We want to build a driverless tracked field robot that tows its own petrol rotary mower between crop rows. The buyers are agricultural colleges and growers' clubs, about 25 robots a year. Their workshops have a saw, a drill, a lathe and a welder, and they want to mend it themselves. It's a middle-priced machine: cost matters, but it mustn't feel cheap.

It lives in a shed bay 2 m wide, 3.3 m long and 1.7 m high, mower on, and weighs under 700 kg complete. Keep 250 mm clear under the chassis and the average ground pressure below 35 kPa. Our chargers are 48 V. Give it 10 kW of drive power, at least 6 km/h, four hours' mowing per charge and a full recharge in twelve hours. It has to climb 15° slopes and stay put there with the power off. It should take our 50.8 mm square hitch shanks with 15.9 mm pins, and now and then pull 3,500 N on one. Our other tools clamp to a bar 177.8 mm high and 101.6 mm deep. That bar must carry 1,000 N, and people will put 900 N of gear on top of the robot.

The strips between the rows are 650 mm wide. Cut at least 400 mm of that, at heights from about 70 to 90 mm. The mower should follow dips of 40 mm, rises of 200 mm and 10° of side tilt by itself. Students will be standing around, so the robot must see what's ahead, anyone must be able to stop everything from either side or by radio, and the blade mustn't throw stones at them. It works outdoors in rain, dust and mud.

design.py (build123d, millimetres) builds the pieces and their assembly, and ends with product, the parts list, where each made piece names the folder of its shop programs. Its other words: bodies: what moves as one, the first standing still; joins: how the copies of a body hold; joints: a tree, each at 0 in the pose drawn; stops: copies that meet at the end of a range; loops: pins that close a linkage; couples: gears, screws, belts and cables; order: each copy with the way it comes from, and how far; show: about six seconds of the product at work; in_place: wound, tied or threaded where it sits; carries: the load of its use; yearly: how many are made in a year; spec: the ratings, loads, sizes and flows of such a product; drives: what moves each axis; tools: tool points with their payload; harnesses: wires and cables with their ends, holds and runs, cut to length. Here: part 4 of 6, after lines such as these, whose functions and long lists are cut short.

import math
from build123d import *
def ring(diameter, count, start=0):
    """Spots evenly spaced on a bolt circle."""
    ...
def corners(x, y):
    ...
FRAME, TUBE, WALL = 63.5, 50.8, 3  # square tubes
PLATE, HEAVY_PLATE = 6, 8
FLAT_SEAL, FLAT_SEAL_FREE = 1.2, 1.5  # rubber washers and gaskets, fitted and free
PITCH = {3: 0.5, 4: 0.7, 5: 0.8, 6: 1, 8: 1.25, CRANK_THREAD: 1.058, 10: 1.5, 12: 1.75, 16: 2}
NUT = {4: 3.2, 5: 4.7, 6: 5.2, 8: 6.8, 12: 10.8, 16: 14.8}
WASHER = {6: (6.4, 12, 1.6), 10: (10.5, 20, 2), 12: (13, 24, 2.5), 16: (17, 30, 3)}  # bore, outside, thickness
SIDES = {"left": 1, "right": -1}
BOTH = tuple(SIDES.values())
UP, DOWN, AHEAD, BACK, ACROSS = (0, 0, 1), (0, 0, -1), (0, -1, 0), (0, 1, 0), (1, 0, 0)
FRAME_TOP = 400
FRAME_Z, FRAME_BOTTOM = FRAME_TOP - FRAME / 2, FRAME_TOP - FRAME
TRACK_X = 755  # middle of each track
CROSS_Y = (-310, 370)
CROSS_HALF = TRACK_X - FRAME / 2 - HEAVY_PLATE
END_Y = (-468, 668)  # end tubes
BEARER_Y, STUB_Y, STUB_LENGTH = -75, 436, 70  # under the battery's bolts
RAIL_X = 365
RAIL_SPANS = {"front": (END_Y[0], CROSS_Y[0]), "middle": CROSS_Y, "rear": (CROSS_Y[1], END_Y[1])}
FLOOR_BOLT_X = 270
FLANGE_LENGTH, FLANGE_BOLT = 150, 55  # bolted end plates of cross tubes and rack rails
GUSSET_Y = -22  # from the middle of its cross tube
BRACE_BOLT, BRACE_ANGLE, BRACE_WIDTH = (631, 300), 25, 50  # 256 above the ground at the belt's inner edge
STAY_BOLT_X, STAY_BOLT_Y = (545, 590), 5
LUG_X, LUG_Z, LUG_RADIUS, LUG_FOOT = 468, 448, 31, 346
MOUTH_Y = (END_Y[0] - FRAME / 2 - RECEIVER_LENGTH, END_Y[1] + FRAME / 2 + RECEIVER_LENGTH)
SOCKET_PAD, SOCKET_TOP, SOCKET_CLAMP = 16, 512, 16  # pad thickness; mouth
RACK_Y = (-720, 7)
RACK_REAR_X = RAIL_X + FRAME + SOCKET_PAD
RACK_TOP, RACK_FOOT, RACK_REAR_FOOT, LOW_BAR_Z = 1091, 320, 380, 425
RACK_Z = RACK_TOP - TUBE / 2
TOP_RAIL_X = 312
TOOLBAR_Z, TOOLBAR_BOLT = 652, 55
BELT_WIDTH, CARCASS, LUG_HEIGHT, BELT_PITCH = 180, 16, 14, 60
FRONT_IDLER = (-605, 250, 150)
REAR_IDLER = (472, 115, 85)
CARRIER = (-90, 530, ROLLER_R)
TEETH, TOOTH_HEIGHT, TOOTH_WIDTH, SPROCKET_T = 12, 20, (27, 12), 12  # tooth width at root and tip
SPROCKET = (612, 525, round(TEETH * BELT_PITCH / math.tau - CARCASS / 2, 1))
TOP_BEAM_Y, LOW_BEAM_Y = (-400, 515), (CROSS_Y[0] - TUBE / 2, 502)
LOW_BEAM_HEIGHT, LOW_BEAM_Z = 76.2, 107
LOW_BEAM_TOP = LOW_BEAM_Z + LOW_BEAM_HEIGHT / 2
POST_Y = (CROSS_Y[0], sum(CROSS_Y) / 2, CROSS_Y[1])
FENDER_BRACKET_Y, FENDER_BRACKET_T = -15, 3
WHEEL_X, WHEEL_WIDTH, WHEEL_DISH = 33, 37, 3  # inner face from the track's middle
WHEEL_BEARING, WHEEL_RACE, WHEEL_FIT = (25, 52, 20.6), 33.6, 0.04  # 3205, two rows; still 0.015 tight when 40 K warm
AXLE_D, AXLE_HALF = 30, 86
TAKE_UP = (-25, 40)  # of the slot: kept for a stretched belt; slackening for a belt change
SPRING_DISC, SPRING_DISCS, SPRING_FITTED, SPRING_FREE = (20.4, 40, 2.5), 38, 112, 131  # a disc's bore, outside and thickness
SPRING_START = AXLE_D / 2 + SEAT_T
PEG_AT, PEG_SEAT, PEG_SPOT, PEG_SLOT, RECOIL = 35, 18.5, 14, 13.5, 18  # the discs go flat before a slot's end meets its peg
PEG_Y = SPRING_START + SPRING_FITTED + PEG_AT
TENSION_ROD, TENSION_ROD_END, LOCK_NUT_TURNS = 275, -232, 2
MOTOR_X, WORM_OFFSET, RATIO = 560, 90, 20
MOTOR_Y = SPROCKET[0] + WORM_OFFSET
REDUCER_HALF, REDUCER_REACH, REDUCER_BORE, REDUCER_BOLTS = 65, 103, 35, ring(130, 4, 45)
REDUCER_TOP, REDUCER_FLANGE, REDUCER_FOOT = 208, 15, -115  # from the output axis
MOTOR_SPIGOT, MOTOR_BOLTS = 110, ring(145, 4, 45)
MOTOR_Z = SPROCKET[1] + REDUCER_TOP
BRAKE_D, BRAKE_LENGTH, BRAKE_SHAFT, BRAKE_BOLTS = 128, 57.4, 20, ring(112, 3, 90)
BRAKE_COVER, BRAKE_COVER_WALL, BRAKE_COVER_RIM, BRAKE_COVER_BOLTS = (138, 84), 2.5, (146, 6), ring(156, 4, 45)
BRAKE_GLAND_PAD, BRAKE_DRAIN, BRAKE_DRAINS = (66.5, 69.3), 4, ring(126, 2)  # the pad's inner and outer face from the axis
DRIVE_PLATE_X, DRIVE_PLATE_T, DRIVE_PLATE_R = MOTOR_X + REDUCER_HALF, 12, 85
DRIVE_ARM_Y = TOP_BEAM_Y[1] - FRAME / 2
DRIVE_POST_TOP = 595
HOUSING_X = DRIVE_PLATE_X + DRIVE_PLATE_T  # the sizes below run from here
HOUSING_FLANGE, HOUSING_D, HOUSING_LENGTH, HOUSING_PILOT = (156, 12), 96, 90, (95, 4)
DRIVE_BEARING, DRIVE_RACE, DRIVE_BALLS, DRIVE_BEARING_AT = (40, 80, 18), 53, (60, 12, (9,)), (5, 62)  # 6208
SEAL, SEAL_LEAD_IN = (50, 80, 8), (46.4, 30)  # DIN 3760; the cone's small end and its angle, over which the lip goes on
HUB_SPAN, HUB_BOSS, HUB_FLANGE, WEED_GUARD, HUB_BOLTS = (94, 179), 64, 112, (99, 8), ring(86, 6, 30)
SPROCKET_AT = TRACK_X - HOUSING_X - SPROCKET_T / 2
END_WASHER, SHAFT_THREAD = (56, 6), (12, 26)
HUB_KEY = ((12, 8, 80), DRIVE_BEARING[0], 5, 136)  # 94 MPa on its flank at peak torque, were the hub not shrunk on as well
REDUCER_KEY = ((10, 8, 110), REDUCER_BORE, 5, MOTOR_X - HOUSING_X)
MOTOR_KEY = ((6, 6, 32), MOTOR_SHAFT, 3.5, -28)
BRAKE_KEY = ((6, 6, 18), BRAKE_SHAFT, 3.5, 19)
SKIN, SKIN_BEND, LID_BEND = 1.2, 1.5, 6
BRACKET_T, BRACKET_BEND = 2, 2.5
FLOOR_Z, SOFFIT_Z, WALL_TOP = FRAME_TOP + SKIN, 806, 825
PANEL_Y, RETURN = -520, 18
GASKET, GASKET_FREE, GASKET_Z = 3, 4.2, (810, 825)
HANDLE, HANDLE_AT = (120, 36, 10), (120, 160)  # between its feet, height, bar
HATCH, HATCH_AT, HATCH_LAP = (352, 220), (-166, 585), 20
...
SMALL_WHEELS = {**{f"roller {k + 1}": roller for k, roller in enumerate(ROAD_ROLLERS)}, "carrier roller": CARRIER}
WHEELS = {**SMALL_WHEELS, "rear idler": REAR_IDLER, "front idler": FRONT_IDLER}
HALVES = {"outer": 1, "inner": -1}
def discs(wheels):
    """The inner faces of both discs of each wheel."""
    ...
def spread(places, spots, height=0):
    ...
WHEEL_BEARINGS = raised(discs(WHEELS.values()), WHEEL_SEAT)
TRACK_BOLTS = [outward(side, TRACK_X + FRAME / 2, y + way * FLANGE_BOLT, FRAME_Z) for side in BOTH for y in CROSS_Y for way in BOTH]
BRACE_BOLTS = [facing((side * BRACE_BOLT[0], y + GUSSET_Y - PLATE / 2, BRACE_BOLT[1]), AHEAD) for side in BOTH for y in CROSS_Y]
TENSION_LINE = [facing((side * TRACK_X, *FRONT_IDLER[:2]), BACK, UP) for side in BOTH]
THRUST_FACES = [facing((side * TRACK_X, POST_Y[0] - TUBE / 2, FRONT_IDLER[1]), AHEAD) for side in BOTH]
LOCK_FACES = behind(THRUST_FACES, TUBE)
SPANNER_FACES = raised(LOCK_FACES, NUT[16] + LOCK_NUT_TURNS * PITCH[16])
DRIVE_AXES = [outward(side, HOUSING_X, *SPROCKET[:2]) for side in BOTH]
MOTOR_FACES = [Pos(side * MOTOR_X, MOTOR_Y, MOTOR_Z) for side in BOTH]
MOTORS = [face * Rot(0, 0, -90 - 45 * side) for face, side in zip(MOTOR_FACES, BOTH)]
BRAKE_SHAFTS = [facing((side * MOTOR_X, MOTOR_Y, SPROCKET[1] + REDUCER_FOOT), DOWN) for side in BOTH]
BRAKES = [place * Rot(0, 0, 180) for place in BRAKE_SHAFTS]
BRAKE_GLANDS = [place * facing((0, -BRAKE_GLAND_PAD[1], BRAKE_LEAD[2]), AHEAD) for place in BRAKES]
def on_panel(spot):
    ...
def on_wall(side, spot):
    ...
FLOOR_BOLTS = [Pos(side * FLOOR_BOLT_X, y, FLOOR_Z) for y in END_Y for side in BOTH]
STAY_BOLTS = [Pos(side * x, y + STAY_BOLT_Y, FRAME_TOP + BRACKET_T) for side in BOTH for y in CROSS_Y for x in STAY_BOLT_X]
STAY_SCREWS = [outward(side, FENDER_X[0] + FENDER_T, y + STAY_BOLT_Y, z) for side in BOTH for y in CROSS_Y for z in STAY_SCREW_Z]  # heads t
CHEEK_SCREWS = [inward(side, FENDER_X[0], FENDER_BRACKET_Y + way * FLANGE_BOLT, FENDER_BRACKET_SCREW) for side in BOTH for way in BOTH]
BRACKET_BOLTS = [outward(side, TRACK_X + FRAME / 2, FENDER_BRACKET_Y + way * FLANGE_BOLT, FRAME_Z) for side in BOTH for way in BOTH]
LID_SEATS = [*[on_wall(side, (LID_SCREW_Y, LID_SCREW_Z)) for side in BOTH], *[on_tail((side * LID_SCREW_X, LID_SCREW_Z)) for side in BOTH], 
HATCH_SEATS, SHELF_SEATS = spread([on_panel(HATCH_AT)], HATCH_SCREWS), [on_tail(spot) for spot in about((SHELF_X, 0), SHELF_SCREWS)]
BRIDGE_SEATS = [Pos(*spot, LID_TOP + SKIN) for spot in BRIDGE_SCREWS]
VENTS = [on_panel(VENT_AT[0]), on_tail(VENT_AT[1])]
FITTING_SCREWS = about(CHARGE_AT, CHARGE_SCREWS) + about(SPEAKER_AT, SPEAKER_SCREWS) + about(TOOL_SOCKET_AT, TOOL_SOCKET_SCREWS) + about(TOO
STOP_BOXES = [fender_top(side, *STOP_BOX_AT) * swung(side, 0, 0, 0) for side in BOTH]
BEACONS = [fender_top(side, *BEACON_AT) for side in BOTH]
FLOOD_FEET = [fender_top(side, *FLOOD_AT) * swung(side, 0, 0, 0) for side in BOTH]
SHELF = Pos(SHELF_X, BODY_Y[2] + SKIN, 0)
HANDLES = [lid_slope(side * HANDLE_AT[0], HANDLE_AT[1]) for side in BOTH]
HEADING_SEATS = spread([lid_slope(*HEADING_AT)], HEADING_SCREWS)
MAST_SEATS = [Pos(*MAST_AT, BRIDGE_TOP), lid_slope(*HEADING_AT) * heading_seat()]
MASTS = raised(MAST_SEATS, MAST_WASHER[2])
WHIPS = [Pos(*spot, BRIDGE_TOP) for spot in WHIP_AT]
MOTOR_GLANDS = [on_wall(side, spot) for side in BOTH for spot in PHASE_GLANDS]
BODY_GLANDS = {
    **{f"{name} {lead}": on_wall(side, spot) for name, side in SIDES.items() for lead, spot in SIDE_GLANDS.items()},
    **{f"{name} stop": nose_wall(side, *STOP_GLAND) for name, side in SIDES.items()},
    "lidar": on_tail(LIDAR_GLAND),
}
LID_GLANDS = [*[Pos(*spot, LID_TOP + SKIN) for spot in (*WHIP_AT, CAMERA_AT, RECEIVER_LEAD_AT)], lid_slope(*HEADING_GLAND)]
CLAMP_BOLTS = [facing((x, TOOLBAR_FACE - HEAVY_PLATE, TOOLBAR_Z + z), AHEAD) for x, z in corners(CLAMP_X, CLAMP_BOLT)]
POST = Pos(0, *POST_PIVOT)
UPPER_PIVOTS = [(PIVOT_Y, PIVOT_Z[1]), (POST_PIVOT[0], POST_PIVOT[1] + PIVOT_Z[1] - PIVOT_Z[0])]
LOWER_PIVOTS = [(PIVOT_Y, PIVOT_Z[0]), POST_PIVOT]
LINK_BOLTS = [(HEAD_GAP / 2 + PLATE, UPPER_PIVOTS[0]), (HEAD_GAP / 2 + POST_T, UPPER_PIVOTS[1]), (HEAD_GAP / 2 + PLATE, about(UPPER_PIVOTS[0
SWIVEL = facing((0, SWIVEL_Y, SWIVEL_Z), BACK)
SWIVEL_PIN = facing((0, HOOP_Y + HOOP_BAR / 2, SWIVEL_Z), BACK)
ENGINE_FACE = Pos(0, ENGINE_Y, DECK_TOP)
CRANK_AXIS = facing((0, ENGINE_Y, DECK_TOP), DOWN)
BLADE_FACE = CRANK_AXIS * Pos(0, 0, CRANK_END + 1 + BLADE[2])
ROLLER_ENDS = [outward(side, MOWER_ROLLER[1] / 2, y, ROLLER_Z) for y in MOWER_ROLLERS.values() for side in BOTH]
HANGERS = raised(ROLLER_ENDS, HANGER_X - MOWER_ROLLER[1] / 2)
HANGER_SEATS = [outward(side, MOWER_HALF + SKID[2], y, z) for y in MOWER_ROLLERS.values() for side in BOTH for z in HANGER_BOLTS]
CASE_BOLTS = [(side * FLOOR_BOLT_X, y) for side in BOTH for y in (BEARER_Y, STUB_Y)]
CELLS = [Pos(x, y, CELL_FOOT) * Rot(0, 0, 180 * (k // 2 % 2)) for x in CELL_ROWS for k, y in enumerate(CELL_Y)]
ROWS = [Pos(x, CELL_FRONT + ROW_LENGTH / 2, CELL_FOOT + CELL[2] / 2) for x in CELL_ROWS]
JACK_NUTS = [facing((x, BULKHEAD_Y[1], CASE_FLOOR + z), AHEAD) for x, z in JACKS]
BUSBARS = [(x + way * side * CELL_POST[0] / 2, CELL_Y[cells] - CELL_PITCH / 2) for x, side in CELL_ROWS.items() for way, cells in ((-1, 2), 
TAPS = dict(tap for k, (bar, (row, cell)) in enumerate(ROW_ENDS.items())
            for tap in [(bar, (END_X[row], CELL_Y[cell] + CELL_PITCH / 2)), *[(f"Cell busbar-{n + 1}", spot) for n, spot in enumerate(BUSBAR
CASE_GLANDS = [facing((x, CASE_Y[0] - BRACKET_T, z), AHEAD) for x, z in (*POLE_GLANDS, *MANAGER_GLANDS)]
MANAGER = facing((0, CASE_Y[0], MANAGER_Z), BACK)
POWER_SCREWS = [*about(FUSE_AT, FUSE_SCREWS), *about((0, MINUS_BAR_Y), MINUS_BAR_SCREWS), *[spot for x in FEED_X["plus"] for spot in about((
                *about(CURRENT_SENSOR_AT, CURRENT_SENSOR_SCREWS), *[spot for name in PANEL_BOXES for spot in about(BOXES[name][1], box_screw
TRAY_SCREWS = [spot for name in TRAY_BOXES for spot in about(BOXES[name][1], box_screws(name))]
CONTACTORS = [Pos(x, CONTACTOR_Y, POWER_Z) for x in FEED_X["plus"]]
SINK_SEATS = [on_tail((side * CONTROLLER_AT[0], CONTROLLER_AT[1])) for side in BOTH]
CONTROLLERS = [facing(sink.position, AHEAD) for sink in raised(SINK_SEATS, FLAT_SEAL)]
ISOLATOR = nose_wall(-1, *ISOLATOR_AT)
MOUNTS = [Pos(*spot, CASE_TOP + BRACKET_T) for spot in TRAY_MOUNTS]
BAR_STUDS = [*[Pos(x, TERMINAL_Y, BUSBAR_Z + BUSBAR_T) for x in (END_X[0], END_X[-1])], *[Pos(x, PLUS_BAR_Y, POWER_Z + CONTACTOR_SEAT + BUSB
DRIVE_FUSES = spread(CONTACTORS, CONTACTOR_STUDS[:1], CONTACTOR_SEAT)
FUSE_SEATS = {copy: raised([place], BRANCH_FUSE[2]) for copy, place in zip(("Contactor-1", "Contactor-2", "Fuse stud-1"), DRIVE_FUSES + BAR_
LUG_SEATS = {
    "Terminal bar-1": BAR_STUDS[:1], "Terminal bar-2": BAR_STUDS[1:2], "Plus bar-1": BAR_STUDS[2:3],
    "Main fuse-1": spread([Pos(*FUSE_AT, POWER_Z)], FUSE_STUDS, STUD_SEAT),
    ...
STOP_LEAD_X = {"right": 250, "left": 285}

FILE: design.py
# Cable tie mounts: what each is stuck to, and its place
TIE_MOUNTS = {
    **{f"{name} {pole} {k + 1}": ("Battery lid-1", facing((x, y, CASE_TOP + BRACKET_T), UP, BACK))
       for pole, xs in {**FEED_X, "precharge": PRECHARGE_X}.items() for name, x in zip(SIDES, xs) for k, y in enumerate(LANE_Y)},
    **{lead: ("Battery lid-1", facing((x, y, CASE_TOP + BRACKET_T), UP, BACK)) for lead, x, y in (("loom lid", 16, -60), ("coils front", -18, -90), ("coils rear", -18, 60), ("24 V", 120, -50), ("12 V", -120, -50),
        ("battery can", -240, -50), *[(f"{name} stop lid", x, -60) for name, x in STOP_LEAD_X.items()])},
    **{lead: ("Battery case-1", facing((x, CASE_Y[0] - BRACKET_T, 520), AHEAD, UP)) for lead, x in (("loom case", 16), *[(f"{name} stop case", x) for name, x in STOP_LEAD_X.items()])},
    **{lead: ("Body tub-1", facing((x, y, FLOOR_Z), UP, way)) for lead, x, y, way in (("loom floor", 20, -340, BACK), ("right stop floor", 120, -260, ACROSS), ("lidar floor", -120, 560, ACROSS))},
    "loom panel": ("Body tub-1", facing((40, PANEL_Y, 620), BACK, UP)),
    "tool rack": ("Low bar-1", facing((60, RACK_Y[0], LOW_BAR_Z + TUBE / 2), UP, BACK)),
    "tool post": ("Tool post-1", facing((HEAD_GAP / 2 + POST_T, POST_PIVOT[0] + sum(POST_SPAN) / 2, 470), ACROSS, BACK)),
    "tool hoop": ("Hoop bar-1", facing((150, HOOP_Y - HOOP_BAR / 2, SWIVEL_Z), AHEAD)),
    "tool deck": ("Deck-1", facing((60, -1415, DECK_TOP), UP)),
    **{lead: ("Power panel-1", facing((x, y, POWER_Z), UP, way)) for lead, x, y, way in (("protection rear", -275, -280, BACK), ("protection front", -152, -344, ACROSS))},
    "fan": ("Electronics tray-1", facing((-70, 372, TRAY_Z + BRACKET_T), UP, BACK)),
    "lidar case": ("Rear bulkhead-1", facing((0, BULKHEAD_Y[1] + BULKHEAD_T, 610), BACK, UP)),
    **{f"{name} {lead}": mount for name, side in SIDES.items() for lead, mount in {
        "brake": (f"{name.capitalize()} wall-1", on_wall(side, (SIDE_GLANDS["brake"][0], 500))),
        "stop": (f"{name.capitalize()} fender-1", inward(side, FENDER_X[0], -150, 550)),
        "beacon": (f"{name.capitalize()} fender-1", fender_top(side, 715, 707)),
        "floodlight": (f"{name.capitalize()} fender-1", fender_top(side, 672, 738))}.items()},
}

PLACES = {
    # Chassis
    "Cross tube": [Pos(0, y, FRAME_Z) for y in CROSS_Y],
    "End tube": [Pos(0, y, FRAME_Z) for y in END_Y],
    "Bearer": [Pos(0, BEARER_Y, FRAME_Z)],
    "Bearer stub": [Pos(side * FLOOR_BOLT_X, CROSS_Y[1] + FRAME / 2, FRAME_Z) for side in BOTH],
    "Front rail": [Pos(side * RAIL_X, sum(RAIL_SPANS["front"]) / 2, FRAME_Z) for side in BOTH],
    "Middle rail": [Pos(side * RAIL_X, sum(RAIL_SPANS["middle"]) / 2, FRAME_Z) for side in BOTH],
    "Rear rail": [Pos(side * RAIL_X, sum(RAIL_SPANS["rear"]) / 2, FRAME_Z) for side in BOTH],
    "Frame sleeve": spread([Pos()], [(side * x, y + STAY_BOLT_Y) for y in CROSS_Y for side in BOTH for x in STAY_BOLT_X] + [(side * FLOOR_BOLT_X, y) for y in (*END_Y, BEARER_Y, STUB_Y) for side in BOTH], FRAME_BOTTOM),
    "Track flange": [outward(side, CROSS_HALF, y, FRAME_Z) for side in BOTH for y in CROSS_Y],
    "Gusset": [swung(side, BRACE_BOLT[0], y + GUSSET_Y, BRACE_BOLT[1]) for side in BOTH for y in CROSS_Y],
    "Lifting lug": [Pos(side * LUG_X, y + way * (FRAME + PLATE) / 2, LUG_Z) for y in CROSS_Y for side in BOTH for way in BOTH],
    "Lug sleeve": behind(LUG_BOLTS, PLATE),
    "Lug bolt": LUG_BOLTS,
    "Lug nut": behind(LUG_BOLTS, FRAME + 2 * PLATE),
    "Receiver": [*[facing((x, MOUTH_Y[0], FRAME_Z), AHEAD) for x in (RAIL_X, -RAIL_X, 0)], facing((0, MOUTH_Y[1], FRAME_Z), BACK)],
    "Rack socket": [swung(side, RACK_REAR_X, RACK_Y[1], SOCKET_TOP) for side in BOTH],
    "Socket pad": [Pos(side * (RAIL_X + RACK_REAR_X) / 2, RACK_Y[1], FRAME_TOP - 20) for side in BOTH],
    "Chassis plug": [*[outward(side, RAIL_X + FRAME / 2, y, FRAME_Z) for side in BOTH for y in END_Y], *[facing((side * FLOOR_BOLT_X, CROSS_Y[1] + FRAME / 2 + STUB_LENGTH, FRAME_Z), BACK) for side in BOTH]],
    "Hitch pin": HITCH_PINS,
    "Pin clip": raised(HITCH_PINS, -FRAME / 2 - 2),
    # Rack
    "Front upright": [Pos(side * RAIL_X, RACK_Y[0], RACK_FOOT) for side in BOTH],
    "Rear upright": [Pos(side * RACK_REAR_X, RACK_Y[1], RACK_REAR_FOOT) for side in BOTH],
    "Front bar": [Pos(0, RACK_Y[0], RACK_Z)],
    "Rear bar": [Pos(0, RACK_Y[1], RACK_Z)],
    "Low bar": [Pos(0, RACK_Y[0], LOW_BAR_Z)],
    "Rack shank": [facing((side * RAIL_X, RACK_Y[0] + TUBE / 2, FRAME_Z), BACK) for side in BOTH],
    "Top rail": [Pos(side * TOP_RAIL_X, sum(RACK_Y) / 2, RACK_Z) for side in BOTH],
    "Rail flange": [facing((side * TOP_RAIL_X, y + way * TUBE / 2, RACK_Z), (0, way, 0), UP) for side in BOTH for y, way in zip(RACK_Y, BOTH)],
    "Rack sleeve": [facing((x, y - TUBE / 2, z), BACK) for x, y, z in RACK_SLEEVES],
    "Rack plug": [outward(side, x + TUBE / 2, y, RACK_Z) for side in BOTH for x, y in zip((RAIL_X, RACK_REAR_X), RACK_Y)],
    "Rail washer": RAIL_BOLTS,
    "Rail bolt": [*raised(RAIL_BOLTS, WASHER[12][2]), *SOCKET_BOLTS],
    "Rail nut": [*behind(RAIL_BOLTS, TUBE + PLATE), *behind(SOCKET_BOLTS, FRAME)],
    "Socket nut": raised(SOCKET_CLAMPS, FRAME / 2),
    "Socket clamp bolt": raised(SOCKET_CLAMPS, TUBE / 2 + 20),
    # Track frames
    "Top beam": [Pos(side * TRACK_X, TOP_BEAM_Y[0], FRAME_Z) for side in BOTH],
    "Beam sleeve": [outward(side, TRACK_X - FRAME / 2, y + way * FLANGE_BOLT, FRAME_Z) for side in BOTH for y in (*CROSS_Y, FENDER_BRACKET_Y) for way in BOTH],
    "Roller beam": [Pos(side * TRACK_X, LOW_BEAM_Y[0], LOW_BEAM_Z) for side in BOTH],
    "Track post": [Pos(side * TRACK_X, y, LOW_BEAM_TOP) for side in BOTH for y in POST_Y[1:]],
    "Tension post": [Pos(side * TRACK_X, POST_Y[0], LOW_BEAM_TOP) for side in BOTH],
    "Carrier post": [Pos(side * TRACK_X, *CARRIER[:2]) for side in BOTH],
    "Track brace": [swung(side, BRACE_BOLT[0], y + GUSSET_Y + PLATE, BRACE_BOLT[1]) for side in BOTH for y in CROSS_Y],
    "Drive arm": [outward(side, HOUSING_X, DRIVE_ARM_Y, FRAME_Z) for side in BOTH],
    "Drive plate": [Pos(side * (DRIVE_PLATE_X + DRIVE_PLATE_T / 2), *SPROCKET[:2]) for side in BOTH],
    "Drive post": [Pos(side * (HOUSING_X + FRAME / 2), DRIVE_ARM_Y, FRAME_TOP) for side in BOTH],
    "Post plug": [Pos(side * (HOUSING_X + FRAME / 2), DRIVE_ARM_Y, DRIVE_POST_TOP) for side in BOTH],
    "Beam plug": [facing((side * TRACK_X, y, FRAME_Z), way) for side in BOTH for y, way in zip(TOP_BEAM_Y, (AHEAD, BACK))],
    "Track bolt": TRACK_BOLTS,
    "Brace bolt": BRACE_BOLTS,
    "Track nut": [*behind(TRACK_BOLTS, FRAME + HEAVY_PLATE), *behind(BRACE_BOLTS, 2 * PLATE)],
    # Wheels and belts
    "Axle": [outward(side, TRACK_X, y, z) for side in BOTH for y, z, _ in WHEELS.values()],
    "Road wheel": discs(SMALL_WHEELS.values()),
    "Rear idler": discs([REAR_IDLER]),
    "Front idler": discs([FRONT_IDLER]),
    "Wheel hub": discs(WHEELS.values()),
    "Wheel bearing outer": WHEEL_BEARINGS,
    "Wheel bearing inner": WHEEL_BEARINGS,
    "Wheel circlip": raised(WHEEL_BEARINGS, WHEEL_BEARING[2]),
    "Axle nut": raised(WHEEL_BEARINGS, WHEEL_BEARING[2]),
    "Track belt": [Pos(side * TRACK_X, 0, 0) for side in BOTH],
    # Tensioners
    "Tension guide": [Pos(side * TRACK_X, LOW_BEAM_Y[0], FRONT_IDLER[1]) for side in BOTH],
    "Tension slider": [Pos(side * TRACK_X, *FRONT_IDLER[:2]) for side in BOTH],
    "Spring seat": raised(TENSION_LINE, AXLE_D / 2),
    "Recoil spring": raised(TENSION_LINE, SPRING_START),
    "Tension nut": raised(TENSION_LINE, SPRING_START + SPRING_FITTED),
    "Tension peg": [facing((side * TRACK_X, FRONT_IDLER[0] + PEG_Y, FRONT_IDLER[1] + way * PEG_SEAT), (0, 0, way)) for side in BOTH for way in BOTH],
    "Tension screw": [facing((side * TRACK_X, TENSION_ROD_END, FRONT_IDLER[1]), BACK) for side in BOTH],
    "Thrust washer": THRUST_FACES,
    "Thrust nut": [face * Pos(0, 0, WASHER[16][2] + k * NUT[16]) for face in THRUST_FACES for k in range(2)],
    "Lock nut": LOCK_FACES,
    "Spanner nut": [face * Pos(0, 0, k * NUT[16]) for face in SPANNER_FACES for k in range(2)],
    # Track drives
    "Bearing housing": DRIVE_AXES,
    "Drive bearing outer": [axis * Pos(0, 0, z) for axis in DRIVE_AXES for z in DRIVE_BEARING_AT],
    "Drive bearing inner": [axis * Pos(0, 0, z) for axis in DRIVE_AXES for z in DRIVE_BEARING_AT],
    "Bearing spacer": raised(DRIVE_AXES, DRIVE_BEARING_AT[0] + DRIVE_BEARING[2]),
    "Shaft seal": raised(DRIVE_AXES, HOUSING_LENGTH - SEAL[2]),
    "Drive shaft": DRIVE_AXES,
    "Shaft circlip": raised(DRIVE_AXES, DRIVE_BEARING_AT[0] - 1.75),
    "Hub key": [axis * key_place(HUB_KEY) for axis in DRIVE_AXES],
    "Reducer key": [axis * key_place(REDUCER_KEY) for axis in DRIVE_AXES],
    "Sprocket hub": DRIVE_AXES,
    "Sprocket": raised(DRIVE_AXES, SPROCKET_AT),
    "Sprocket screw": spread(DRIVE_AXES, HUB_BOLTS, SPROCKET_AT + SPROCKET_T),
    "End washer": raised(DRIVE_AXES, HUB_SPAN[1]),
    "End bolt": raised(DRIVE_AXES, HUB_SPAN[1] + END_WASHER[1]),
    "Housing screw": spread(DRIVE_AXES, REDUCER_BOLTS, HOUSING_FLANGE[1]),
    "Reducer case": [Pos(side * MOTOR_X, *SPROCKET[:2]) for side in BOTH],
    "Reducer worm": [Pos(side * MOTOR_X, MOTOR_Y, SPROCKET[1]) for side in BOTH],
    "Reducer wheel": raised(DRIVE_AXES, MOTOR_X - HOUSING_X),
    "Motor case": MOTORS,
    "Motor rotor": MOTOR_FACES,
    "Motor key": [face * key_place(MOTOR_KEY) for face in MOTOR_FACES],
    "Motor screw": behind(spread(MOTOR_FACES, MOTOR_BOLTS), REDUCER_FLANGE),
    "Brake body": BRAKES,
    "Brake disc": BRAKE_SHAFTS,
    "Brake key": [face * key_place(BRAKE_KEY) for face in BRAKE_SHAFTS],
    "Brake screw": spread(BRAKES, BRAKE_BOLTS, BRAKE_LENGTH),
    "Brake gasket": BRAKES,
    "Brake cover": raised(BRAKES, FLAT_SEAL),
    "Brake cover screw": spread(BRAKES, BRAKE_COVER_BOLTS, FLAT_SEAL + BRAKE_COVER_RIM[1]),
    "Brake gland": raised(BRAKE_GLANDS, FLAT_SEAL),
    "Brake gland seal": BRAKE_GLANDS,
    "Brake gland nut": behind(BRAKE_GLANDS, BRAKE_GLAND_PAD[1] - BRAKE_GLAND_PAD[0]),
    # Body
    "Body tub": [Pos()],
    "Left wall": [Pos()],
    "Right wall": [Pos()],
    "Lid": [Pos()],
    "Left lid side": [Pos()],
    "Right lid side": [Pos()],
    "Lid handle": HANDLES,
    "Handle screw": behind(spread(HANDLES, ring(HANDLE[0], 2)), SKIN),
    "Lid gasket": [Pos()],
    "Hatch gasket": [on_panel(HATCH_AT)],
    "Hatch": raised([on_panel(HATCH_AT)], GASKET),
    "Body clinch nut": behind(LID_SEATS + HATCH_SEATS + SHELF_SEATS, SKIN),
    "Lid screw": raised(LID_SEATS, GASKET + SKIN),
    "Hatch screw": raised(HATCH_SEATS, GASKET + BRACKET_T),
    "Shelf screw": raised(SHELF_SEATS, SENSOR_T),
    "Floor bolt": FLOOR_BOLTS,
    "Floor nut": [facing((side * FLOOR_BOLT_X, y, FRAME_BOTTOM), DOWN) for y in (*END_Y, BEARER_Y, STUB_Y) for side in BOTH],
    "Vent": VENTS[:1],
    "Fan vent": VENTS[1:],
    "Vent screw": behind(spread(VENTS, VENT_SCREWS), SKIN),
    "Motor gland": raised(MOTOR_GLANDS, FLAT_SEAL),
    "Motor gland seal": MOTOR_GLANDS,
    "Motor gland nut": behind(MOTOR_GLANDS, SKIN),
    "Body gland": raised(BODY_GLANDS.values(), FLAT_SEAL),
    "Body gland seal": list(BODY_GLANDS.values()),
    "Body gland nut": behind(BODY_GLANDS.values(), SKIN),
    # Fenders
    "Left fender": [Pos()],
    "Right fender": [Pos()],
    "Left stay": [Pos(FENDER_X[0], y, FRAME_TOP) for y in CROSS_Y],
    "Right stay": [Pos(-FENDER_X[0], y, FRAME_TOP) for y in CROSS_Y],
    "Fender bracket": [swung(side, TRACK_X - FRAME / 2, FENDER_BRACKET_Y, FRAME_Z) for side in BOTH],
    "Stay bolt": STAY_BOLTS,
    "Stay bolt nut": behind(STAY_BOLTS, FRAME + BRACKET_T),
    "Stay screw": STAY_SCREWS,
    "Stay screw nut": behind(STAY_SCREWS, BRACKET_T + FENDER_T),
    "Cheek screw": CHEEK_SCREWS,
    "Cheek nut": behind(CHEEK_SCREWS, FENDER_T + FENDER_BRACKET_T),
    "Bracket bolt": BRACKET_BOLTS,
    "Bracket nut": behind(BRACKET_BOLTS, FRAME + FENDER_BRACKET_T),
    "Stop box": STOP_BOXES,
    "Stop box lid": STOP_BOXES,
    "Stop button": raised(STOP_BOXES, STOP_BOX[2]),
    "Stop gland": [box * facing((-STOP_BOX[0] / 2, 0, 26), (-1, 0, 0)) for box in STOP_BOXES],
    "Beacon base": BEACONS,
    "Beacon lens": BEACONS,
    "Fender screw": behind([place for box, beacon in zip(STOP_BOXES, BEACONS) for place in spread([box], STOP_BOX_SCREWS) + spread([beacon], BEACON_SCREWS)], FENDER_T),
    "Floodlight": [fender_top(side, FLOOD_AT[0] - FLOOD[0] / 2, FLOOD_AT[1]) * Pos(0, 0, FLOOD_RISE) for side in BOTH],
    "Flood bracket": FLOOD_FEET,
    "Flood screw": [foot * facing((FLOOD_T, 0, FLOOD_RISE), (1, 0, 0)) for foot in FLOOD_FEET],
    "Flood foot screw": spread(FLOOD_FEET, FLOOD_SCREWS, FLOOD_T),
    "Fender clinch nut": behind(spread(FLOOD_FEET, FLOOD_SCREWS), FENDER_T),
    # Aerials and sensors
    "Aerial bridge": [Pos()],
    "Bridge screw": raised(BRIDGE_SEATS, SENSOR_T),
    "Lid clinch nut": behind(BRIDGE_SEATS, SKIN),
    "Lid gland": raised(LID_GLANDS, FLAT_SEAL),
    "Lid gland seal": LID_GLANDS,
    "Bridge grommet": [Pos(*RECEIVER_LEAD_AT, BRIDGE_TOP)],
    "Lid gland nut": behind(LID_GLANDS, SKIN),
    "Mast": MASTS,
    "Mast washer": MAST_SEATS + behind(MAST_SEATS, SENSOR_T),
    "Mast nut": behind(MAST_SEATS, SENSOR_T + MAST_WASHER[2]),
    "GNSS body": raised(MASTS[:1], MAST_HEIGHT),
    "GNSS radome": raised(MASTS[:1], MAST_HEIGHT),
    "GNSS aerial": [MASTS[0] * Pos(-42, 0, MAST_HEIGHT + 10)],
    "Whip": WHIPS,
    "Whip base": WHIPS,
    "Whip nut": behind(WHIPS, SENSOR_T),
    "Camera": [Pos(*CAMERA_AT, BRIDGE_TOP)],
    "Camera screw": behind(spread([Pos(*CAMERA_AT, BRIDGE_TOP)], CAMERA_SCREWS), SENSOR_T),
    "Sensor shelf": [SHELF],
    "Lidar": behind([SHELF * lidar_seat()], SENSOR_T),
    "Lidar screw": spread([SHELF * lidar_seat()], LIDAR_SCREWS),
    "Heading bracket": [lid_slope(*HEADING_AT)],
    "Heading screw": raised(HEADING_SEATS, SENSOR_T),
    "Heading clinch nut": behind(HEADING_SEATS, SKIN),
    "Heading antenna": raised(MASTS[1:], MAST_HEIGHT),
    # Toolbar and linkage
    "Toolbar": [Pos(0, TOOLBAR_BACK - TOOLBAR[1] / 2, TOOLBAR_Z)],
    "Toolbar pad": [facing((side * RAIL_X, TOOLBAR_BACK, TOOLBAR_Z), BACK) for side in BOTH],
    "Toolbar bolt": [facing((x, RACK_Y[0] + TUBE / 2, TOOLBAR_Z + z), BACK) for x, z in corners(RAIL_X, TOOLBAR_BOLT)],
    "Head plate": [swung(side, CLAMP_X, TOOLBAR_FACE - HEAVY_PLATE / 2, TOOLBAR_Z) * Rot(90, 0, 0) for side in BOTH],
    "Head web": [Pos(side * (HEAD_GAP + PLATE) / 2, *UPPER_PIVOTS[0]) for side in BOTH],
    "Clamp strap": [facing((side * CLAMP_X, TOOLBAR_BACK, TOOLBAR_Z), BACK) for side in BOTH],
    "Clamp bolt": CLAMP_BOLTS,
    "Clamp nut": behind(CLAMP_BOLTS, TOOLBAR[1] + 2 * HEAVY_PLATE),
    "Link pin": [outward(1, 0, *pivot) for pivot in LOWER_PIVOTS],
    "Upper link": [Pos(0, *UPPER_PIVOTS[0]) * Rot(LINK_DROOP, 0, 0)],
    "Lower link": [Pos(side * (LOWER_LINK_X + LOWER_LINK[0] / 2), *LOWER_PIVOTS[0]) * Rot(LINK_DROOP, 0, 0) for side in BOTH],
    "Upper bush": [outward(side, UPPER_LINK / 2, *pivot) for side in BOTH for pivot in UPPER_PIVOTS],
    "Lower bush": [inward(side, LOWER_LINK_X, *pivot) for side in BOTH for pivot in LOWER_PIVOTS],
    "Pivot sleeve": [inward(1, HEAD_GAP / 2, *pivot) for pivot in UPPER_PIVOTS],
    "Stop sleeve": [inward(1, HEAD_GAP / 2, *LINK_BOLTS[2][1])],
    "Pivot bolt": [outward(1, x, *pivot) for x, pivot in LINK_BOLTS],
    "Pivot nut": [outward(-1, x, *pivot) for x, pivot in LINK_BOLTS],
    "Link nut": [outward(side, link_pin_profile()[5][1], *pivot) for pivot in LOWER_PIVOTS for side in BOTH],
    "Tool post": [POST],
    "Yoke cheek": [POST * outward(side, YOKE_X, 0, 0) for side in BOTH],
    "Yoke rod": [POST * facing((side * YOKE_X, 0, way * YOKE_ROD_Z[0]), (-side, 0, 0), (0, 0, way)) * Rot(0, yoke_slant(YOKE_ROD_Z[1] - YOKE_ROD_Z[0])[0], 0) for side in BOTH for way in BOTH],
    "Yoke strut": [POST * Pos(-YOKE_X, STRUT_Y, 0)],
    "Post foot": [POST * Pos(0, 0, post_foot() - POST_FOOT_T)],
    "Swivel sleeve": [SWIVEL],
    "Swivel bush": [*behind([SWIVEL], 0), *raised([SWIVEL], SWIVEL_SLEEVE[1])],
    # Mower
    "Swivel pin": [SWIVEL_PIN],
    "Swivel washer": raised([SWIVEL_PIN], swivel_pin_profile()[7][1]),
    "Swivel nut": raised([SWIVEL_PIN], swivel_pin_profile()[7][1] + SWIVEL_WASHER[2]),
    "Hoop bar": [Pos(0, HOOP_Y, SWIVEL_Z)],
    "Hoop post": [Pos(side * MOWER_X, HOOP_Y, DECK_TOP + MOWER_TUBE) for side in BOTH],
    "Deck rail": [facing((side * MOWER_X, MOWER_SPAN[0], DECK_TOP + MOWER_TUBE / 2), BACK) for side in BOTH],
    "Deck diagonal": [facing((side * MOWER_X, HOOP_Y - HOOP_BAR / 2, SWIVEL_Z), AHEAD, UP) * Rot(0, -DIAGONAL_ANGLE, 0) for side in BOTH],
    "Roller leg": [Pos(side * MOWER_X, LEG_Y, LEG_FOOT) for side in BOTH],
    "Leg sleeve": behind(HANGER_SEATS, SKID[2]),
    "Deck": [ENGINE_FACE],
    "Rear guard": [Pos(0, DECK_SPAN[1], DECK_TOP)],
    "Deck baffle": [Pos(0, DECK_SPAN[0] + BAFFLE_SETBACK, DECK_FOOT)],
    "Skid": [Pos(side * (MOWER_HALF + SKID[2] / 2), y, SKID_FOOT) for side in BOTH for y in MOWER_ROLLERS.values()],
    "Roller tube": behind(ROLLER_ENDS[::2], 0),
    "Roller cap": ROLLER_ENDS,
    "Roller bearing outer": raised(ROLLER_ENDS, ROLLER_CAP[0] - ROLLER_BEARING[2]),
    "Roller bearing inner": raised(ROLLER_ENDS, ROLLER_CAP[0] - ROLLER_BEARING[2]),
    "Roller axle": [outward(1, 0, y, ROLLER_Z) for y in MOWER_ROLLERS.values()],
    "Roller spacer": raised(ROLLER_ENDS, ROLLER_CAP[0]),
    "Roller hanger": HANGERS,
    "Roller bolt": raised(HANGERS, HANGER[1]),
    "Hanger bolt": HANGER_SEATS,
    "Hanger nut": behind(HANGER_SEATS, SKID[2] + MOWER_TUBE + HANGER[1]),
    "Engine block": [ENGINE_FACE],
    "Engine valve cover": [ENGINE_FACE],
    "Engine plug cap": [ENGINE_FACE],
    "Engine fan cover": [ENGINE_FACE],
    "Engine starter": [ENGINE_FACE],
    "Engine starter grip": [ENGINE_FACE],
    "Engine air cleaner": [ENGINE_FACE],
    "Engine tank": [ENGINE_FACE],
    "Engine fuel cap": [ENGINE_FACE],
    "Engine muffler": [ENGINE_FACE],
    "Engine carburettor": [ENGINE_FACE],
    "Engine fuel lever": [ENGINE_FACE],
    "Engine brake lever": [ENGINE_FACE],
    "Engine crankshaft": [CRANK_AXIS],
    "Engine bolt": behind(spread([ENGINE_FACE], ENGINE_BOLTS), DECK_T),
    "Solenoid": spread([ENGINE_FACE], [SOLENOID_AT]),
    "Solenoid plunger": spread([ENGINE_FACE], [SOLENOID_AT]),
    "Solenoid screw": behind(spread([ENGINE_FACE], about(SOLENOID_AT, SOLENOID_SCREWS)), DECK_T),
    "Blade key": [CRANK_AXIS * key_place(BLADE_KEY)],
    "Blade boss": [CRANK_AXIS],
    "Blade": behind([BLADE_FACE], 0),
    "Blade screw": spread([BLADE_FACE], BLADE_BOLTS),
    "Blade washer": [BLADE_FACE],
    "Blade bolt": raised([BLADE_FACE], BLADE_WASHER[2]),
    # Battery
    "Battery mat": [Pos(0, 0, FLOOR_Z)],
    "Battery case": [Pos(0, 0, CASE_FLOOR)],
    "Front bulkhead": [Pos(0, BULKHEAD_Y[0] - BULKHEAD_T / 2, CASE_FLOOR)],
    "Rear bulkhead": [Pos(0, BULKHEAD_Y[1] + BULKHEAD_T / 2, CASE_FLOOR)],
    "Row partition": [Pos(x, sum(BULKHEAD_Y) / 2, CASE_FLOOR) for x in (*RETAINER_X, 0)],
    "Pressure plate": [Pos(x, CELL_REAR + LINER_T + PRESSURE_PLATE[1] / 2, CASE_FLOOR) for x in CELL_ROWS],
    "Jack nut": JACK_NUTS,
    "Jack screw": behind(JACK_NUTS, CELL_REAR + LINER_T + PRESSURE_PLATE[1] + JACK_SCREW - BULKHEAD_Y[1]),
    "Cell pad": [facing((x, y + CELL[1] / 2, CELL_FOOT + CELL[2] / 2), BACK) for x in CELL_ROWS for y in CELL_Y[:-1]],
    "Floor liner": [row * facing((0, 0, -CELL[2] / 2), DOWN) for row in ROWS],
    "Side liner": [row * outward(side, CELL[0] / 2, 0, 0) for row in ROWS for side in BOTH],

    "End liner": [row * facing((0, way * ROW_LENGTH / 2, 0), (0, way, 0)) for row in ROWS for way in BOTH[::-1]],
    "Case spacer": spread([Pos()], CASE_BOLTS, FLOOR_Z),
    "Case clinch nut": behind(spread([Pos()], CASE_SCREWS, CASE_TOP), BRACKET_T),
    "Case bolt": spread([Pos()], CASE_BOLTS, CASE_FLOOR),
    "Pole gland": CASE_GLANDS[:2],
    "Pole gland nut": behind(CASE_GLANDS[:2], BRACKET_T),
    "Manager gland": CASE_GLANDS[2:],
    "Manager gland nut": behind(CASE_GLANDS[2:], BRACKET_T),
    "Battery manager": [MANAGER],
    "Manager screw": behind(spread([MANAGER], box_screws("Battery manager")), BRACKET_T),
    "Cell": CELLS,
    "Cell busbar": spread([Pos()], BUSBARS, BUSBAR_Z),
    "Row link": [Pos(x, sum(CELL_Y[-2:]) / 2, BUSBAR_Z) for x in RETAINER_X],
    "Middle link": [Pos(0, CELL_Y[0], BUSBAR_Z)],
    "Terminal bar": [Pos(x, CELL_Y[0], BUSBAR_Z) for x in (END_X[0], END_X[-1])],
    "Tap fuse": spread([Pos()], list(TAPS.values()), BUSBAR_Z + BUSBAR_T),
    "Thermistor": [Pos(list(CELL_ROWS)[row] - 22, CELL_Y[5], CELL_TOP) for row in TAP_ROWS.values()],
    "Cell retainer": [Pos(x, 0, RETAINER_Z) for x in RETAINER_X],
    "Retainer screw": [facing((x, y, RETAINER_Z), way) for x in RETAINER_X for y, way in ((RETAINER_Y[0] - BRACKET_T, AHEAD), (RETAINER_Y[1] + BULKHEAD_T, BACK))],
    "Cell screw": spread(CELLS, ring(CELL_POST[0], 2), CELL[2] + CELL_POST[2] + BUSBAR_T),
    "Bar stud": raised(BAR_STUDS[:3], -BUSBAR_T),
    "Fuse stud": raised(BAR_STUDS[3:], -BUSBAR_T),
    "Plus bar nut": spread(CONTACTORS, CONTACTOR_STUDS[1:], CONTACTOR_SEAT + BUSBAR_T),
    "Terminal nut": raised(sum(LUG_SEATS.values(), []), LUG_T),
    "Battery lid": [Pos(0, 0, CASE_TOP)],
    "Deck clinch nut": behind(MOUNTS, BRACKET_T),
    "Case screw": spread([Pos()], CASE_SCREWS, CASE_TOP + BRACKET_T),
    # Power
    "Panel pillar": spread([Pos()], PILLARS, FLOOR_Z + PILLAR[1] / 2),
    "Pillar screw": behind(spread([Pos()], PILLARS, FLOOR_Z), SKIN),
    "Power panel": [Pos(0, 0, POWER_Z)],
    "Power panel washer": spread([Pos()], PILLARS, POWER_Z),
    "Power panel screw": spread([Pos()], PILLARS, POWER_Z + WASHER[6][2]),
    "Main fuse": [Pos(*FUSE_AT, POWER_Z)],
    "Drive fuse": DRIVE_FUSES,
    "Supply fuse": BAR_STUDS[3:],
    "Fuse nut": raised(sum(FUSE_SEATS.values(), []), LUG_T),
    "Current sensor": [Pos(*CURRENT_SENSOR_AT, POWER_Z)],
    "Minus bar": [Pos(0, MINUS_BAR_Y, POWER_Z)],
    "Contactor": CONTACTORS,
    "Plus bar": [Pos(0, PLUS_BAR_Y, POWER_Z + CONTACTOR_SEAT)],
    "Supply unit": [Pos(*BOXES["Supply unit"][1], POWER_Z)],
    "Converter 24 V": [Pos(*BOXES["Converter 24 V"][1], POWER_Z)],
    "Converter 12 V": [Pos(*BOXES["Converter 12 V"][1], POWER_Z)],
    "Power screw": behind(spread([Pos()], POWER_SCREWS, POWER_Z), POWER_PANEL_T),
    "Isolator": [ISOLATOR],
    "Isolator knob": [ISOLATOR],
    "Isolator screw": spread([ISOLATOR], ISOLATOR_SCREWS),
    "Heat sink": raised(SINK_SEATS, FLAT_SEAL),
    "Sink gasket": SINK_SEATS,
    "Sink screw": spread(SINK_SEATS, SINK_SCREWS, FLAT_SEAL + SINK[2]),
    "Sink clinch nut": behind(spread(SINK_SEATS, SINK_SCREWS), SKIN),
    "Controller": CONTROLLERS,
    "Controller screw": behind(spread(CONTROLLERS, CONTROLLER_SCREWS), SINK[2]),
    # Control
    "Rubber mount": MOUNTS,
    "Electronics tray": [Pos(0, 0, TRAY_Z)],
    "Mount screw": raised(MOUNTS, MOUNT_HEIGHT + BRACKET_T),
    "Board standoff": spread([Pos(*BOARD_AT, TRAY_Z)], BOARD_HOLES),
    "Vehicle board": [Pos(*BOARD_AT, TRAY_Z + BOARD_LIFT)],
    "Board screw": spread([Pos(*BOARD_AT, TRAY_Z + BOARD_LIFT)], BOARD_HOLES, BOARD[2]),
    "Computer": [Pos(*BOXES["Computer"][1], TRAY_Z + BRACKET_T)],
    "Router": [Pos(*BOXES["Router"][1], TRAY_Z + BRACKET_T)],
    "Safety relay": [Pos(*BOXES["Safety relay"][1], TRAY_Z + BRACKET_T)],
    "Heading receiver": [Pos(*BOXES["Heading receiver"][1], TRAY_Z + BRACKET_T)],
    "Tray screw": behind(spread([Pos()], TRAY_SCREWS, TRAY_Z), 0),
    "Pilot lamp": [on_panel(PANEL_LAMP[0])],
    "Lamp nut": behind([on_panel(PANEL_LAMP[0])], SKIN),
    "Key switch": [on_panel(KEY_SWITCH[0])],
    "Key switch nut": behind([on_panel(KEY_SWITCH[0])], SKIN),
    "Charge socket": [on_panel(CHARGE_AT)],
    "Speaker": [on_panel(SPEAKER_AT)],
    "Tool socket": [on_panel(TOOL_SOCKET_AT)],
    "Tool power socket": [on_panel(TOOL_POWER_AT)],
    "Fitting screw": behind(map(on_panel, FITTING_SCREWS), SKIN),
    "Tie mount": [place for _, place in TIE_MOUNTS.values()],
}


def every(*pieces):
    return [f"{piece}-{k + 1}" for piece in pieces for k in range(len(PLACES[piece]))]


def on_side(side, *pieces):
    """The copies on one side."""
    return [copy for piece in pieces for k, copy in enumerate(every(piece)) if (2 * k < len(PLACES[piece])) == (side > 0)]


def one(side, piece):
    return on_side(side, piece)[0]


def joined(kind, first, second):
    """Joins two pieces, or lists of copies, in their order: the more numerous are shared out evenly."""
    first, second = (every(p) if isinstance(p, str) else p for p in (first, second))
    count = max(len(first), len(second))
    return [[first[k * len(first) // count], second[k * len(second) // count], kind] for k in range(count)]


def put(copies, way=None, travel=100):
    copies = every(copies) if isinstance(copies, str) else copies
    return {"put": copies, "from": list(way), "travel": travel} if way else {"put": copies}


def place_of(copy):
    piece, _, number = copy.rpartition("-")
    return Plane(PLACES[piece][int(number) - 1])


def put_along(copies, travel=100, sign=1):
    """Steps that bring copies in along their own axes, those of one direction together."""
    steps = {}
    for copy in every(copies) if isinstance(copies, str) else copies:
        way = place_of(copy).z_dir * sign
        steps.setdefault((copy.rpartition("-")[0], tuple(round(v, 6) + 0 for v in way)), []).append(copy)
    return [put(group, way, travel) for (_, way), group in steps.items()]


def made(folder, material, finish, *threads):
    return {"folder": folder, "material": material, "finish": finish, **({"threads": list(threads)} if threads else {})}


def bought(name, material=None, finish=None, grams=None, *threads, **more):
    entry = {"bought": name, "material": material, "finish": finish, "grams": grams, "threads": list(threads), **more}
    return {key: value for key, value in entry.items() if value}


def thread(d, start, end, spot=(0, 0), plane=Plane.XY, male=False, pitch=None):
    ends = [list(plane.from_local_coords((*spot, z))) for z in (start, end)]
    return {"male": male, "d": d, "pitch": pitch or PITCH[d], "from": ends[0], "to": ends[1]}


def end_threads(d, profile):
    """The threads of a profile that ends in a stud, and of its mirror image."""
    return [thread(d, way * profile[-4][1], way * profile[-1][1], male=True) for way in BOTH]


def hinge(name, on, at, axis, **more):
    return {"name": name, "type": "hinge", "on": on, "moves": name, "at": list(at), "axis": list(axis), **more}


STEEL, STRONG_STEEL, STAINLESS = "mild steel S235", "structural steel S355", "stainless steel 304"
HARD_STAINLESS = "stainless steel 17-4PH"  # precipitation-hardened clinch nuts, sold for stainless sheet
ALUMINIUM, SHEET_ALUMINIUM = "aluminium 6061-T6", "aluminium 5052-H32"
GREY, GREEN, MOWER_GREY, BLACK = "#76879a paint", "#4f8558 paint", "#77736e paint", "black plastic"


MOTOR = "brushless DC motor 48 V 5 kW (8.3 kW peak), 3500 rpm, Hall sensors, sealed, 206 x 124"
REDUCER = "worm gear reducer size 090, 20:1, hollow output 35, through input shaft"
BRAKE = "flanged spring-applied brake with its lead outlet on the back, 16 N m, 24 V, bore 20"
REDUCER_THREADS = [
    *[thread(10, side * REDUCER_HALF, side * (REDUCER_HALF - 19), spot, Plane.YZ) for side in BOTH for spot in REDUCER_BOLTS],
    *[thread(6, REDUCER_FOOT, REDUCER_FOOT + 14, (x, y + WORM_OFFSET)) for x, y in BRAKE_BOLTS],
    *[thread(5, REDUCER_FOOT, REDUCER_FOOT + 12, (x, y + WORM_OFFSET)) for x, y in BRAKE_COVER_BOLTS],
]


def flange_nut(d):
    return bought(f"self-locking flange nut M{d}, smooth, class 8, zinc plated", "steel, class 8", "zinc steel", {12: 20, 16: 52}[d], thread(d, 0, d))


def parallel_key(key):
    width, height, length = key[0]
    return bought(f"parallel key {width} x {height} x {length}, round ends", "steel C45", "bright steel")


def wheel_sets(name):
    """For each disc of one track: its joint, its wheel, the way it faces, and its disc, hub, outer ring, inner ring and circlip."""
    side = SIDES[name]
    labels = [(f"{name} {wheel} {half}", wheel, side * way) for wheel in WHEELS for half, way in HALVES.items()]
    copies = zip(on_side(side, "Road wheel", "Rear idler", "Front idler"), *(on_side(side, piece) for piece in ("Wheel hub", "Wheel bearing outer", "Wheel bearing inner", "Wheel circlip")))
    return [(*label, *copy) for label, copy in zip(labels, copies)]


def track_bodies(name, side):
    return {
        f"{name} sprocket": on_side(side, "Sprocket", "Drive shaft", "Drive bearing inner", "Bearing spacer", "Shaft circlip", "Hub key", "Reducer key", "Sprocket hub", "Sprocket screw", "End washer", "End bolt", "Reducer wheel"),
        f"{name} rotor": on_side(side, "Motor rotor", "Motor key", "Reducer worm", "Brake key", "Brake disc"),
        f"{name} tensioner": [*on_side(side, "Tension slider", "Spring seat", "Recoil spring", "Tension nut", "Tension peg"), on_side(side, "Axle")[-1],
                              *on_side(side, "Wheel bearing inner")[-2:], *on_side(side, "Axle nut")[-2:]],
        f"{name} tension screw": on_side(side, "Tension screw", "Thrust washer", "Thrust nut", "Spanner nut"),
        f"{name} lock nut": on_side(side, "Lock nut"),
        **{joint: [disc, hub, outer, clip] for joint, _, _, disc, hub, outer, _, clip in wheel_sets(name)},
    }


def track_joints(name, side):
    return [
        hinge(f"{name} sprocket", "chassis", (side * TRACK_X, *SPROCKET[:2]), ACROSS),
        hinge(f"{name} rotor", "chassis", (side * MOTOR_X, MOTOR_Y, MOTOR_Z), UP),
        {"name": f"{name} tensioner", "type": "slide", "on": "chassis", "moves": f"{name} tensioner", "at": [side * TRACK_X, FRONT_IDLER[0] + PEG_Y, FRONT_IDLER[1]], "axis": BACK, "range": [0, TAKE_UP[1]]},
        hinge(f"{name} tension screw", "chassis", (side * TRACK_X, POST_Y[0], FRONT_IDLER[1]), AHEAD, range=[0, 360 * TAKE_UP[1] / PITCH[16]],
              after={f"{name} lock nut": 360}, holds_by=on_side(side, "Lock nut", "Tension post")),
        {"name": f"{name} lock nut", "type": "screw", "on": f"{name} tension screw", "moves": f"{name} lock nut", "at": list(place_of(one(side, "Lock nut")).origin), "axis": BACK,
         "pitch": PITCH[16], "range": [0, 360 * LOCK_NUT_TURNS]},
        *[hinge(joint, f"{name} tensioner" if wheel == "front idler" else "chassis", (side * TRACK_X + way * (WHEEL_X + WHEEL_WIDTH / 2), *WHEELS[wheel][:2]), ACROSS) for joint, wheel, way, *_ in wheel_sets(name)],
    ]


def track_couples(name, side):
    return [
        {"follows": f"{name} rotor", "drive": f"{name} sprocket", "ratio": RATIO, "between": on_side(side, "Reducer worm", "Reducer wheel"), "unit": True},
        {"follows": f"{name} tensioner", "drive": f"{name} tension screw", "ratio": PITCH[16] / 360, "between": on_side(side, "Tension nut", "Tension screw")},
        *[{"follows": joint, "drive": f"{name} sprocket", "between": [disc, one(side, "Sprocket")], "belt": one(side, "Track belt")} for joint, _, _, disc, *_ in wheel_sets(name)],
    ]


def track_steps(name, side):
    """A track unit is built on the bench, and then bolted to the chassis."""
    mine, outside, inside = lambda *pieces: on_side(side, *pieces), (side, 0, 0), (-side, 0, 0)
    bearings = [list(pair) for pair in zip(mine("Drive bearing outer"), mine("Drive bearing inner"))]
    return [
        *[{"group": joint, "steps": [put([disc]), put([hub], (way, 0, 0), 40), put([outer, inner], (way, 0, 0), 40), put([clip], (way, 0, 0), 30)]}
          for joint, _, way, disc, hub, outer, inner, clip in wheel_sets(name)],
        {"group": f"{name} slider", "steps": [
            put(mine("Tension slider")), put(mine("Axle")[-1:], outside, 120), *[put(mine(piece), BACK, 220) for piece in ("Spring seat", "Recoil spring", "Tension nut", "Tension screw")],
            *[put([copy], BACK, 140) for copy in mine("Thrust washer", "Thrust nut")[::-1]]]},
        {"group": f"{name} housing", "steps": [
            put(mine("Drive shaft")), *[put(copies, inside, 260) for copies in (bearings[1], mine("Bearing spacer"), mine("Bearing housing"), bearings[0])], put(mine("Shaft seal"), outside),
            put(mine("Shaft circlip"), inside, 160), put(mine("Hub key", "Reducer key"), UP)]},
        {"group": f"{name} motor", "steps": [put(mine("Motor case", "Motor rotor")), put(mine("Motor key"), ACROSS, 120)]},
        {"group": f"{name} brake cover", "steps": [put(mine("Brake cover")), *put_along(mine("Brake gland seal", "Brake gland", "Brake gland nut"), 20)]},
        {"group": f"{name} gearmotor", "steps": [
            put(mine("Reducer case", "Reducer worm", "Reducer wheel")), put([f"@{name} motor"], UP), *[{"put": [screw], "path": [[0, 0, -34], [x, y, 0]]} for screw, (x, y) in zip(mine("Motor screw"), MOTOR_BOLTS)],
            put(mine("Brake key"), ACROSS),
            put(mine("Brake body", "Brake disc"), DOWN), *put_along(mine("Brake screw", "Brake gasket")), put([f"@{name} brake cover"], DOWN), *put_along(mine("Brake cover screw"))]},
        {"group": f"{name} track unit", "steps": [
            put(mine("Roller beam")), put(mine("Tension post", "Track post"), UP), put(mine("Top beam"), UP), put(mine("Carrier post"), UP), put(mine("Tension guide"), AHEAD),
            put(mine("Beam sleeve") + mine("Axle")[:-1], outside, 120), put(mine("Track brace", "Drive arm"), inside), put(mine("Drive plate"), inside), put(mine("Drive post"), UP),
            *put_along(mine("Beam plug", "Post plug"), 20), put([f"@{name} slider"], AHEAD, 320), *put_along(mine("Tension peg"), 30), *[put([copy], BACK, 60) for copy in mine("Lock nut", "Spanner nut")],
            *[put([f"@{joint}"], (way, 0, 0), 55) for joint, _, way, *_ in wheel_sets(name)], *put_along(mine("Axle nut"), 30),
            put([f"@{name} housing"], outside, 250), put([f"@{name} gearmotor"], inside, 200), *put_along(mine("Housing screw", "Sprocket hub", "Sprocket", "Sprocket screw", "End washer", "End bolt"))]},
        put([f"@{name} track unit"], outside, 400),
    ]


STOP_STATION = "emergency stop station 102 x 70, 30 mm head, twist release, 2 NC, IP65"
BEACON = "amber LED beacon 24 V 6 W"
GNSS = "multi-band RTK GNSS receiver with antenna and correction radio, 12 V 3 W"
WHIP = "whip antenna 700 to 2700 MHz with bulkhead base"
SURVEY_THREAD = thread(MAST_STUD[0], 0, MAST_STUD[2] + 2, pitch=MAST_STUD[1])


def tapped(d, spots, depth=10):
    return [thread(d, 0, depth, spot) for spot in spots]


def gland_seal(d):
    return bought(f"flat sealing washer for gland M{d}, EPDM", "rubber EPDM", "black rubber", 0.2)


def gland_nut(d):
    return bought(f"gland locknut M{d} x 1.5", "brass C360", "nickel", d / 3, thread(d, 0, 4, pitch=1.5))


def fender_steps(name, side):
    mine, hand = lambda *pieces: on_side(side, *pieces), name.capitalize()
    top = tuple(Plane(BEACONS[0]).z_dir)
    return [
        {"group": f"{name} fender", "steps": [
            put(f"{hand} fender"), *put_along(mine("Fender clinch nut"), 10), put(f"{hand} stay", (-side, 0, 0)),
            *put_along(mine("Stay screw", "Stay screw nut"), 20), put(mine("Stop box", "Stop box lid", "Stop button"), top), put(mine("Flood bracket"), top),
            put(mine("Floodlight"), top), *put_along(mine("Flood foot screw", "Flood screw"), 15), put(mine("Beacon base", "Beacon lens"), top), *put_along(mine("Fender screw", "Stop gland"), 15)]},
        {"put": [f"@{name} fender"], "path": [[0, 0, 20], [side * 15, 0, 0], [0, 0, 500]]},
        {"group": f"{name} fender bracket", "steps": [put(mine("Fender bracket")), *put_along(mine("Cheek nut"), 10)]},
        {"put": [f"@{name} fender bracket"], "path": [[0, 0, -140], [-side * 200, 0, 0]]},
    ]


ENGINE = "vertical-shaft petrol engine 163 cc, 3.2 kW at 3600 rpm, shaft 7/8 inch, recoil start, flywheel brake with stop switch"
HOLD_SOLENOID = "sealed hold solenoid 24 V 12 W, continuous duty, holds 150 N, stroke 25, with leads"
ENGINE_PARTS = [f"{piece}-1" for piece in PLACES if piece.startswith("Engine") and piece not in ("Engine bolt", "Engine crankshaft")]


def plain_bush(sizes):
    return bought("flanged plain bush {} x {} x {}, flange {}, plastic".format(*sizes), "filled pa6 with solid lubricant", "dark grey plastic")


def of_roller(name, *pieces):
    """The copies that belong to one of the mower's rollers."""
    return [copy for piece in pieces for copy in every(piece) if math.isclose(place_of(copy).origin.Y, MOWER_ROLLERS[name])]


def roller_steps(name):
    mine = lambda *pieces: of_roller(name, *pieces)
    return [
        {"group": name, "steps": [
            put(mine("Roller tube")), *put_along(mine("Roller cap")), put(mine("Roller axle"), ACROSS, 500),
            *[put(rings, (side, 0, 0)) for side, *rings in zip(BOTH, mine("Roller bearing outer"), mine("Roller bearing inner"))], *put_along(mine("Roller spacer", "Roller hanger", "Roller bolt"))]},
        put([f"@{name}"], DOWN, 130),
    ]


def mowing(turned, seconds, lift, swivel=0):
    rolled = round(turned * TEETH * BELT_PITCH / math.pi / MOWER_ROLLER[0])
    move = {**{f"{name} sprocket": -turned for name in SIDES}, **dict.fromkeys(MOWER_ROLLERS, -rolled), "blade": 4 * turned, "tool lift": lift, "mower swivel": swivel}
    return {"move": move, "seconds": seconds, "steady": True}


MAIN_SWITCH = "battery isolator switch 58 V 300 A"
SERRATED_NUT = bought("serrated flange nut M8, class 8, zinc plated, DIN 6923", "steel, class 8", "zinc steel", 7, thread(8, 0, 8))


def serrated_bolt(d, length):
    return bought(f"serrated flange bolt M{d} x {length}, class 8.8, zinc plated", "steel, class 8.8", "zinc steel", 4.5 + length / 5, thread(d, 0, -length, male=True))


def stud_threads(spots, seat, length=STUD):
    return [thread(8, seat, seat + length, spot, male=True) for spot in spots]


def box_entry(piece, name, grams, *threads):
    return bought(name, ALUMINIUM, "#3c4046 paint", grams, *tapped(4, box_screws(piece), 12), *threads)


def of_row(row, piece):
    """The copies that belong to one row of cells."""
    count = len(PLACES[piece]) // len(CELL_ROWS)
    return every(piece)[row * count:(row + 1) * count]


def row_joins(row):
    cells = of_row(row, "Cell")
    return [*joined("glue", of_row(row, "Cell pad"), cells[:-1]), *joined("glue", of_row(row, "End liner"), [cells[0], cells[-1]]),
            *[[liner, cell, "glue"] for liner in of_row(row, "Floor liner") + of_row(row, "Side liner") for cell in cells]]


def row_steps(row):
    """A row is stacked and lined on the bench, and lowered into the case."""
    first, *cells = of_row(row, "Cell")
    stack = [put([copy], BACK, 30) for pair in zip(of_row(row, "Cell pad"), cells) for copy in pair]
    liners = [step for piece in ("End liner", "Side liner", "Floor liner") for step in put_along(of_row(row, piece), 20)]
    return [{"group": f"cell row {row + 1}", "steps": [put([first]), *stack, *liners]}, put([f"@cell row {row + 1}"], UP, 450)]


def bar_steps():
    """Each bar gets its tap's fuse, and its stud, before it goes onto the cells."""
    stud = {bar: [put([copy], DOWN)] for bar, copy in zip(every("Terminal bar"), every("Bar stud"))}
    return [step for k, (bar, fuse) in enumerate(zip(TAPS, every("Tap fuse")))
            for step in ({"group": f"bar {k + 1}", "steps": [put([bar]), put([fuse], UP, 20), *stud.get(bar, [])]}, put([f"@bar {k + 1}"], UP, 250))]
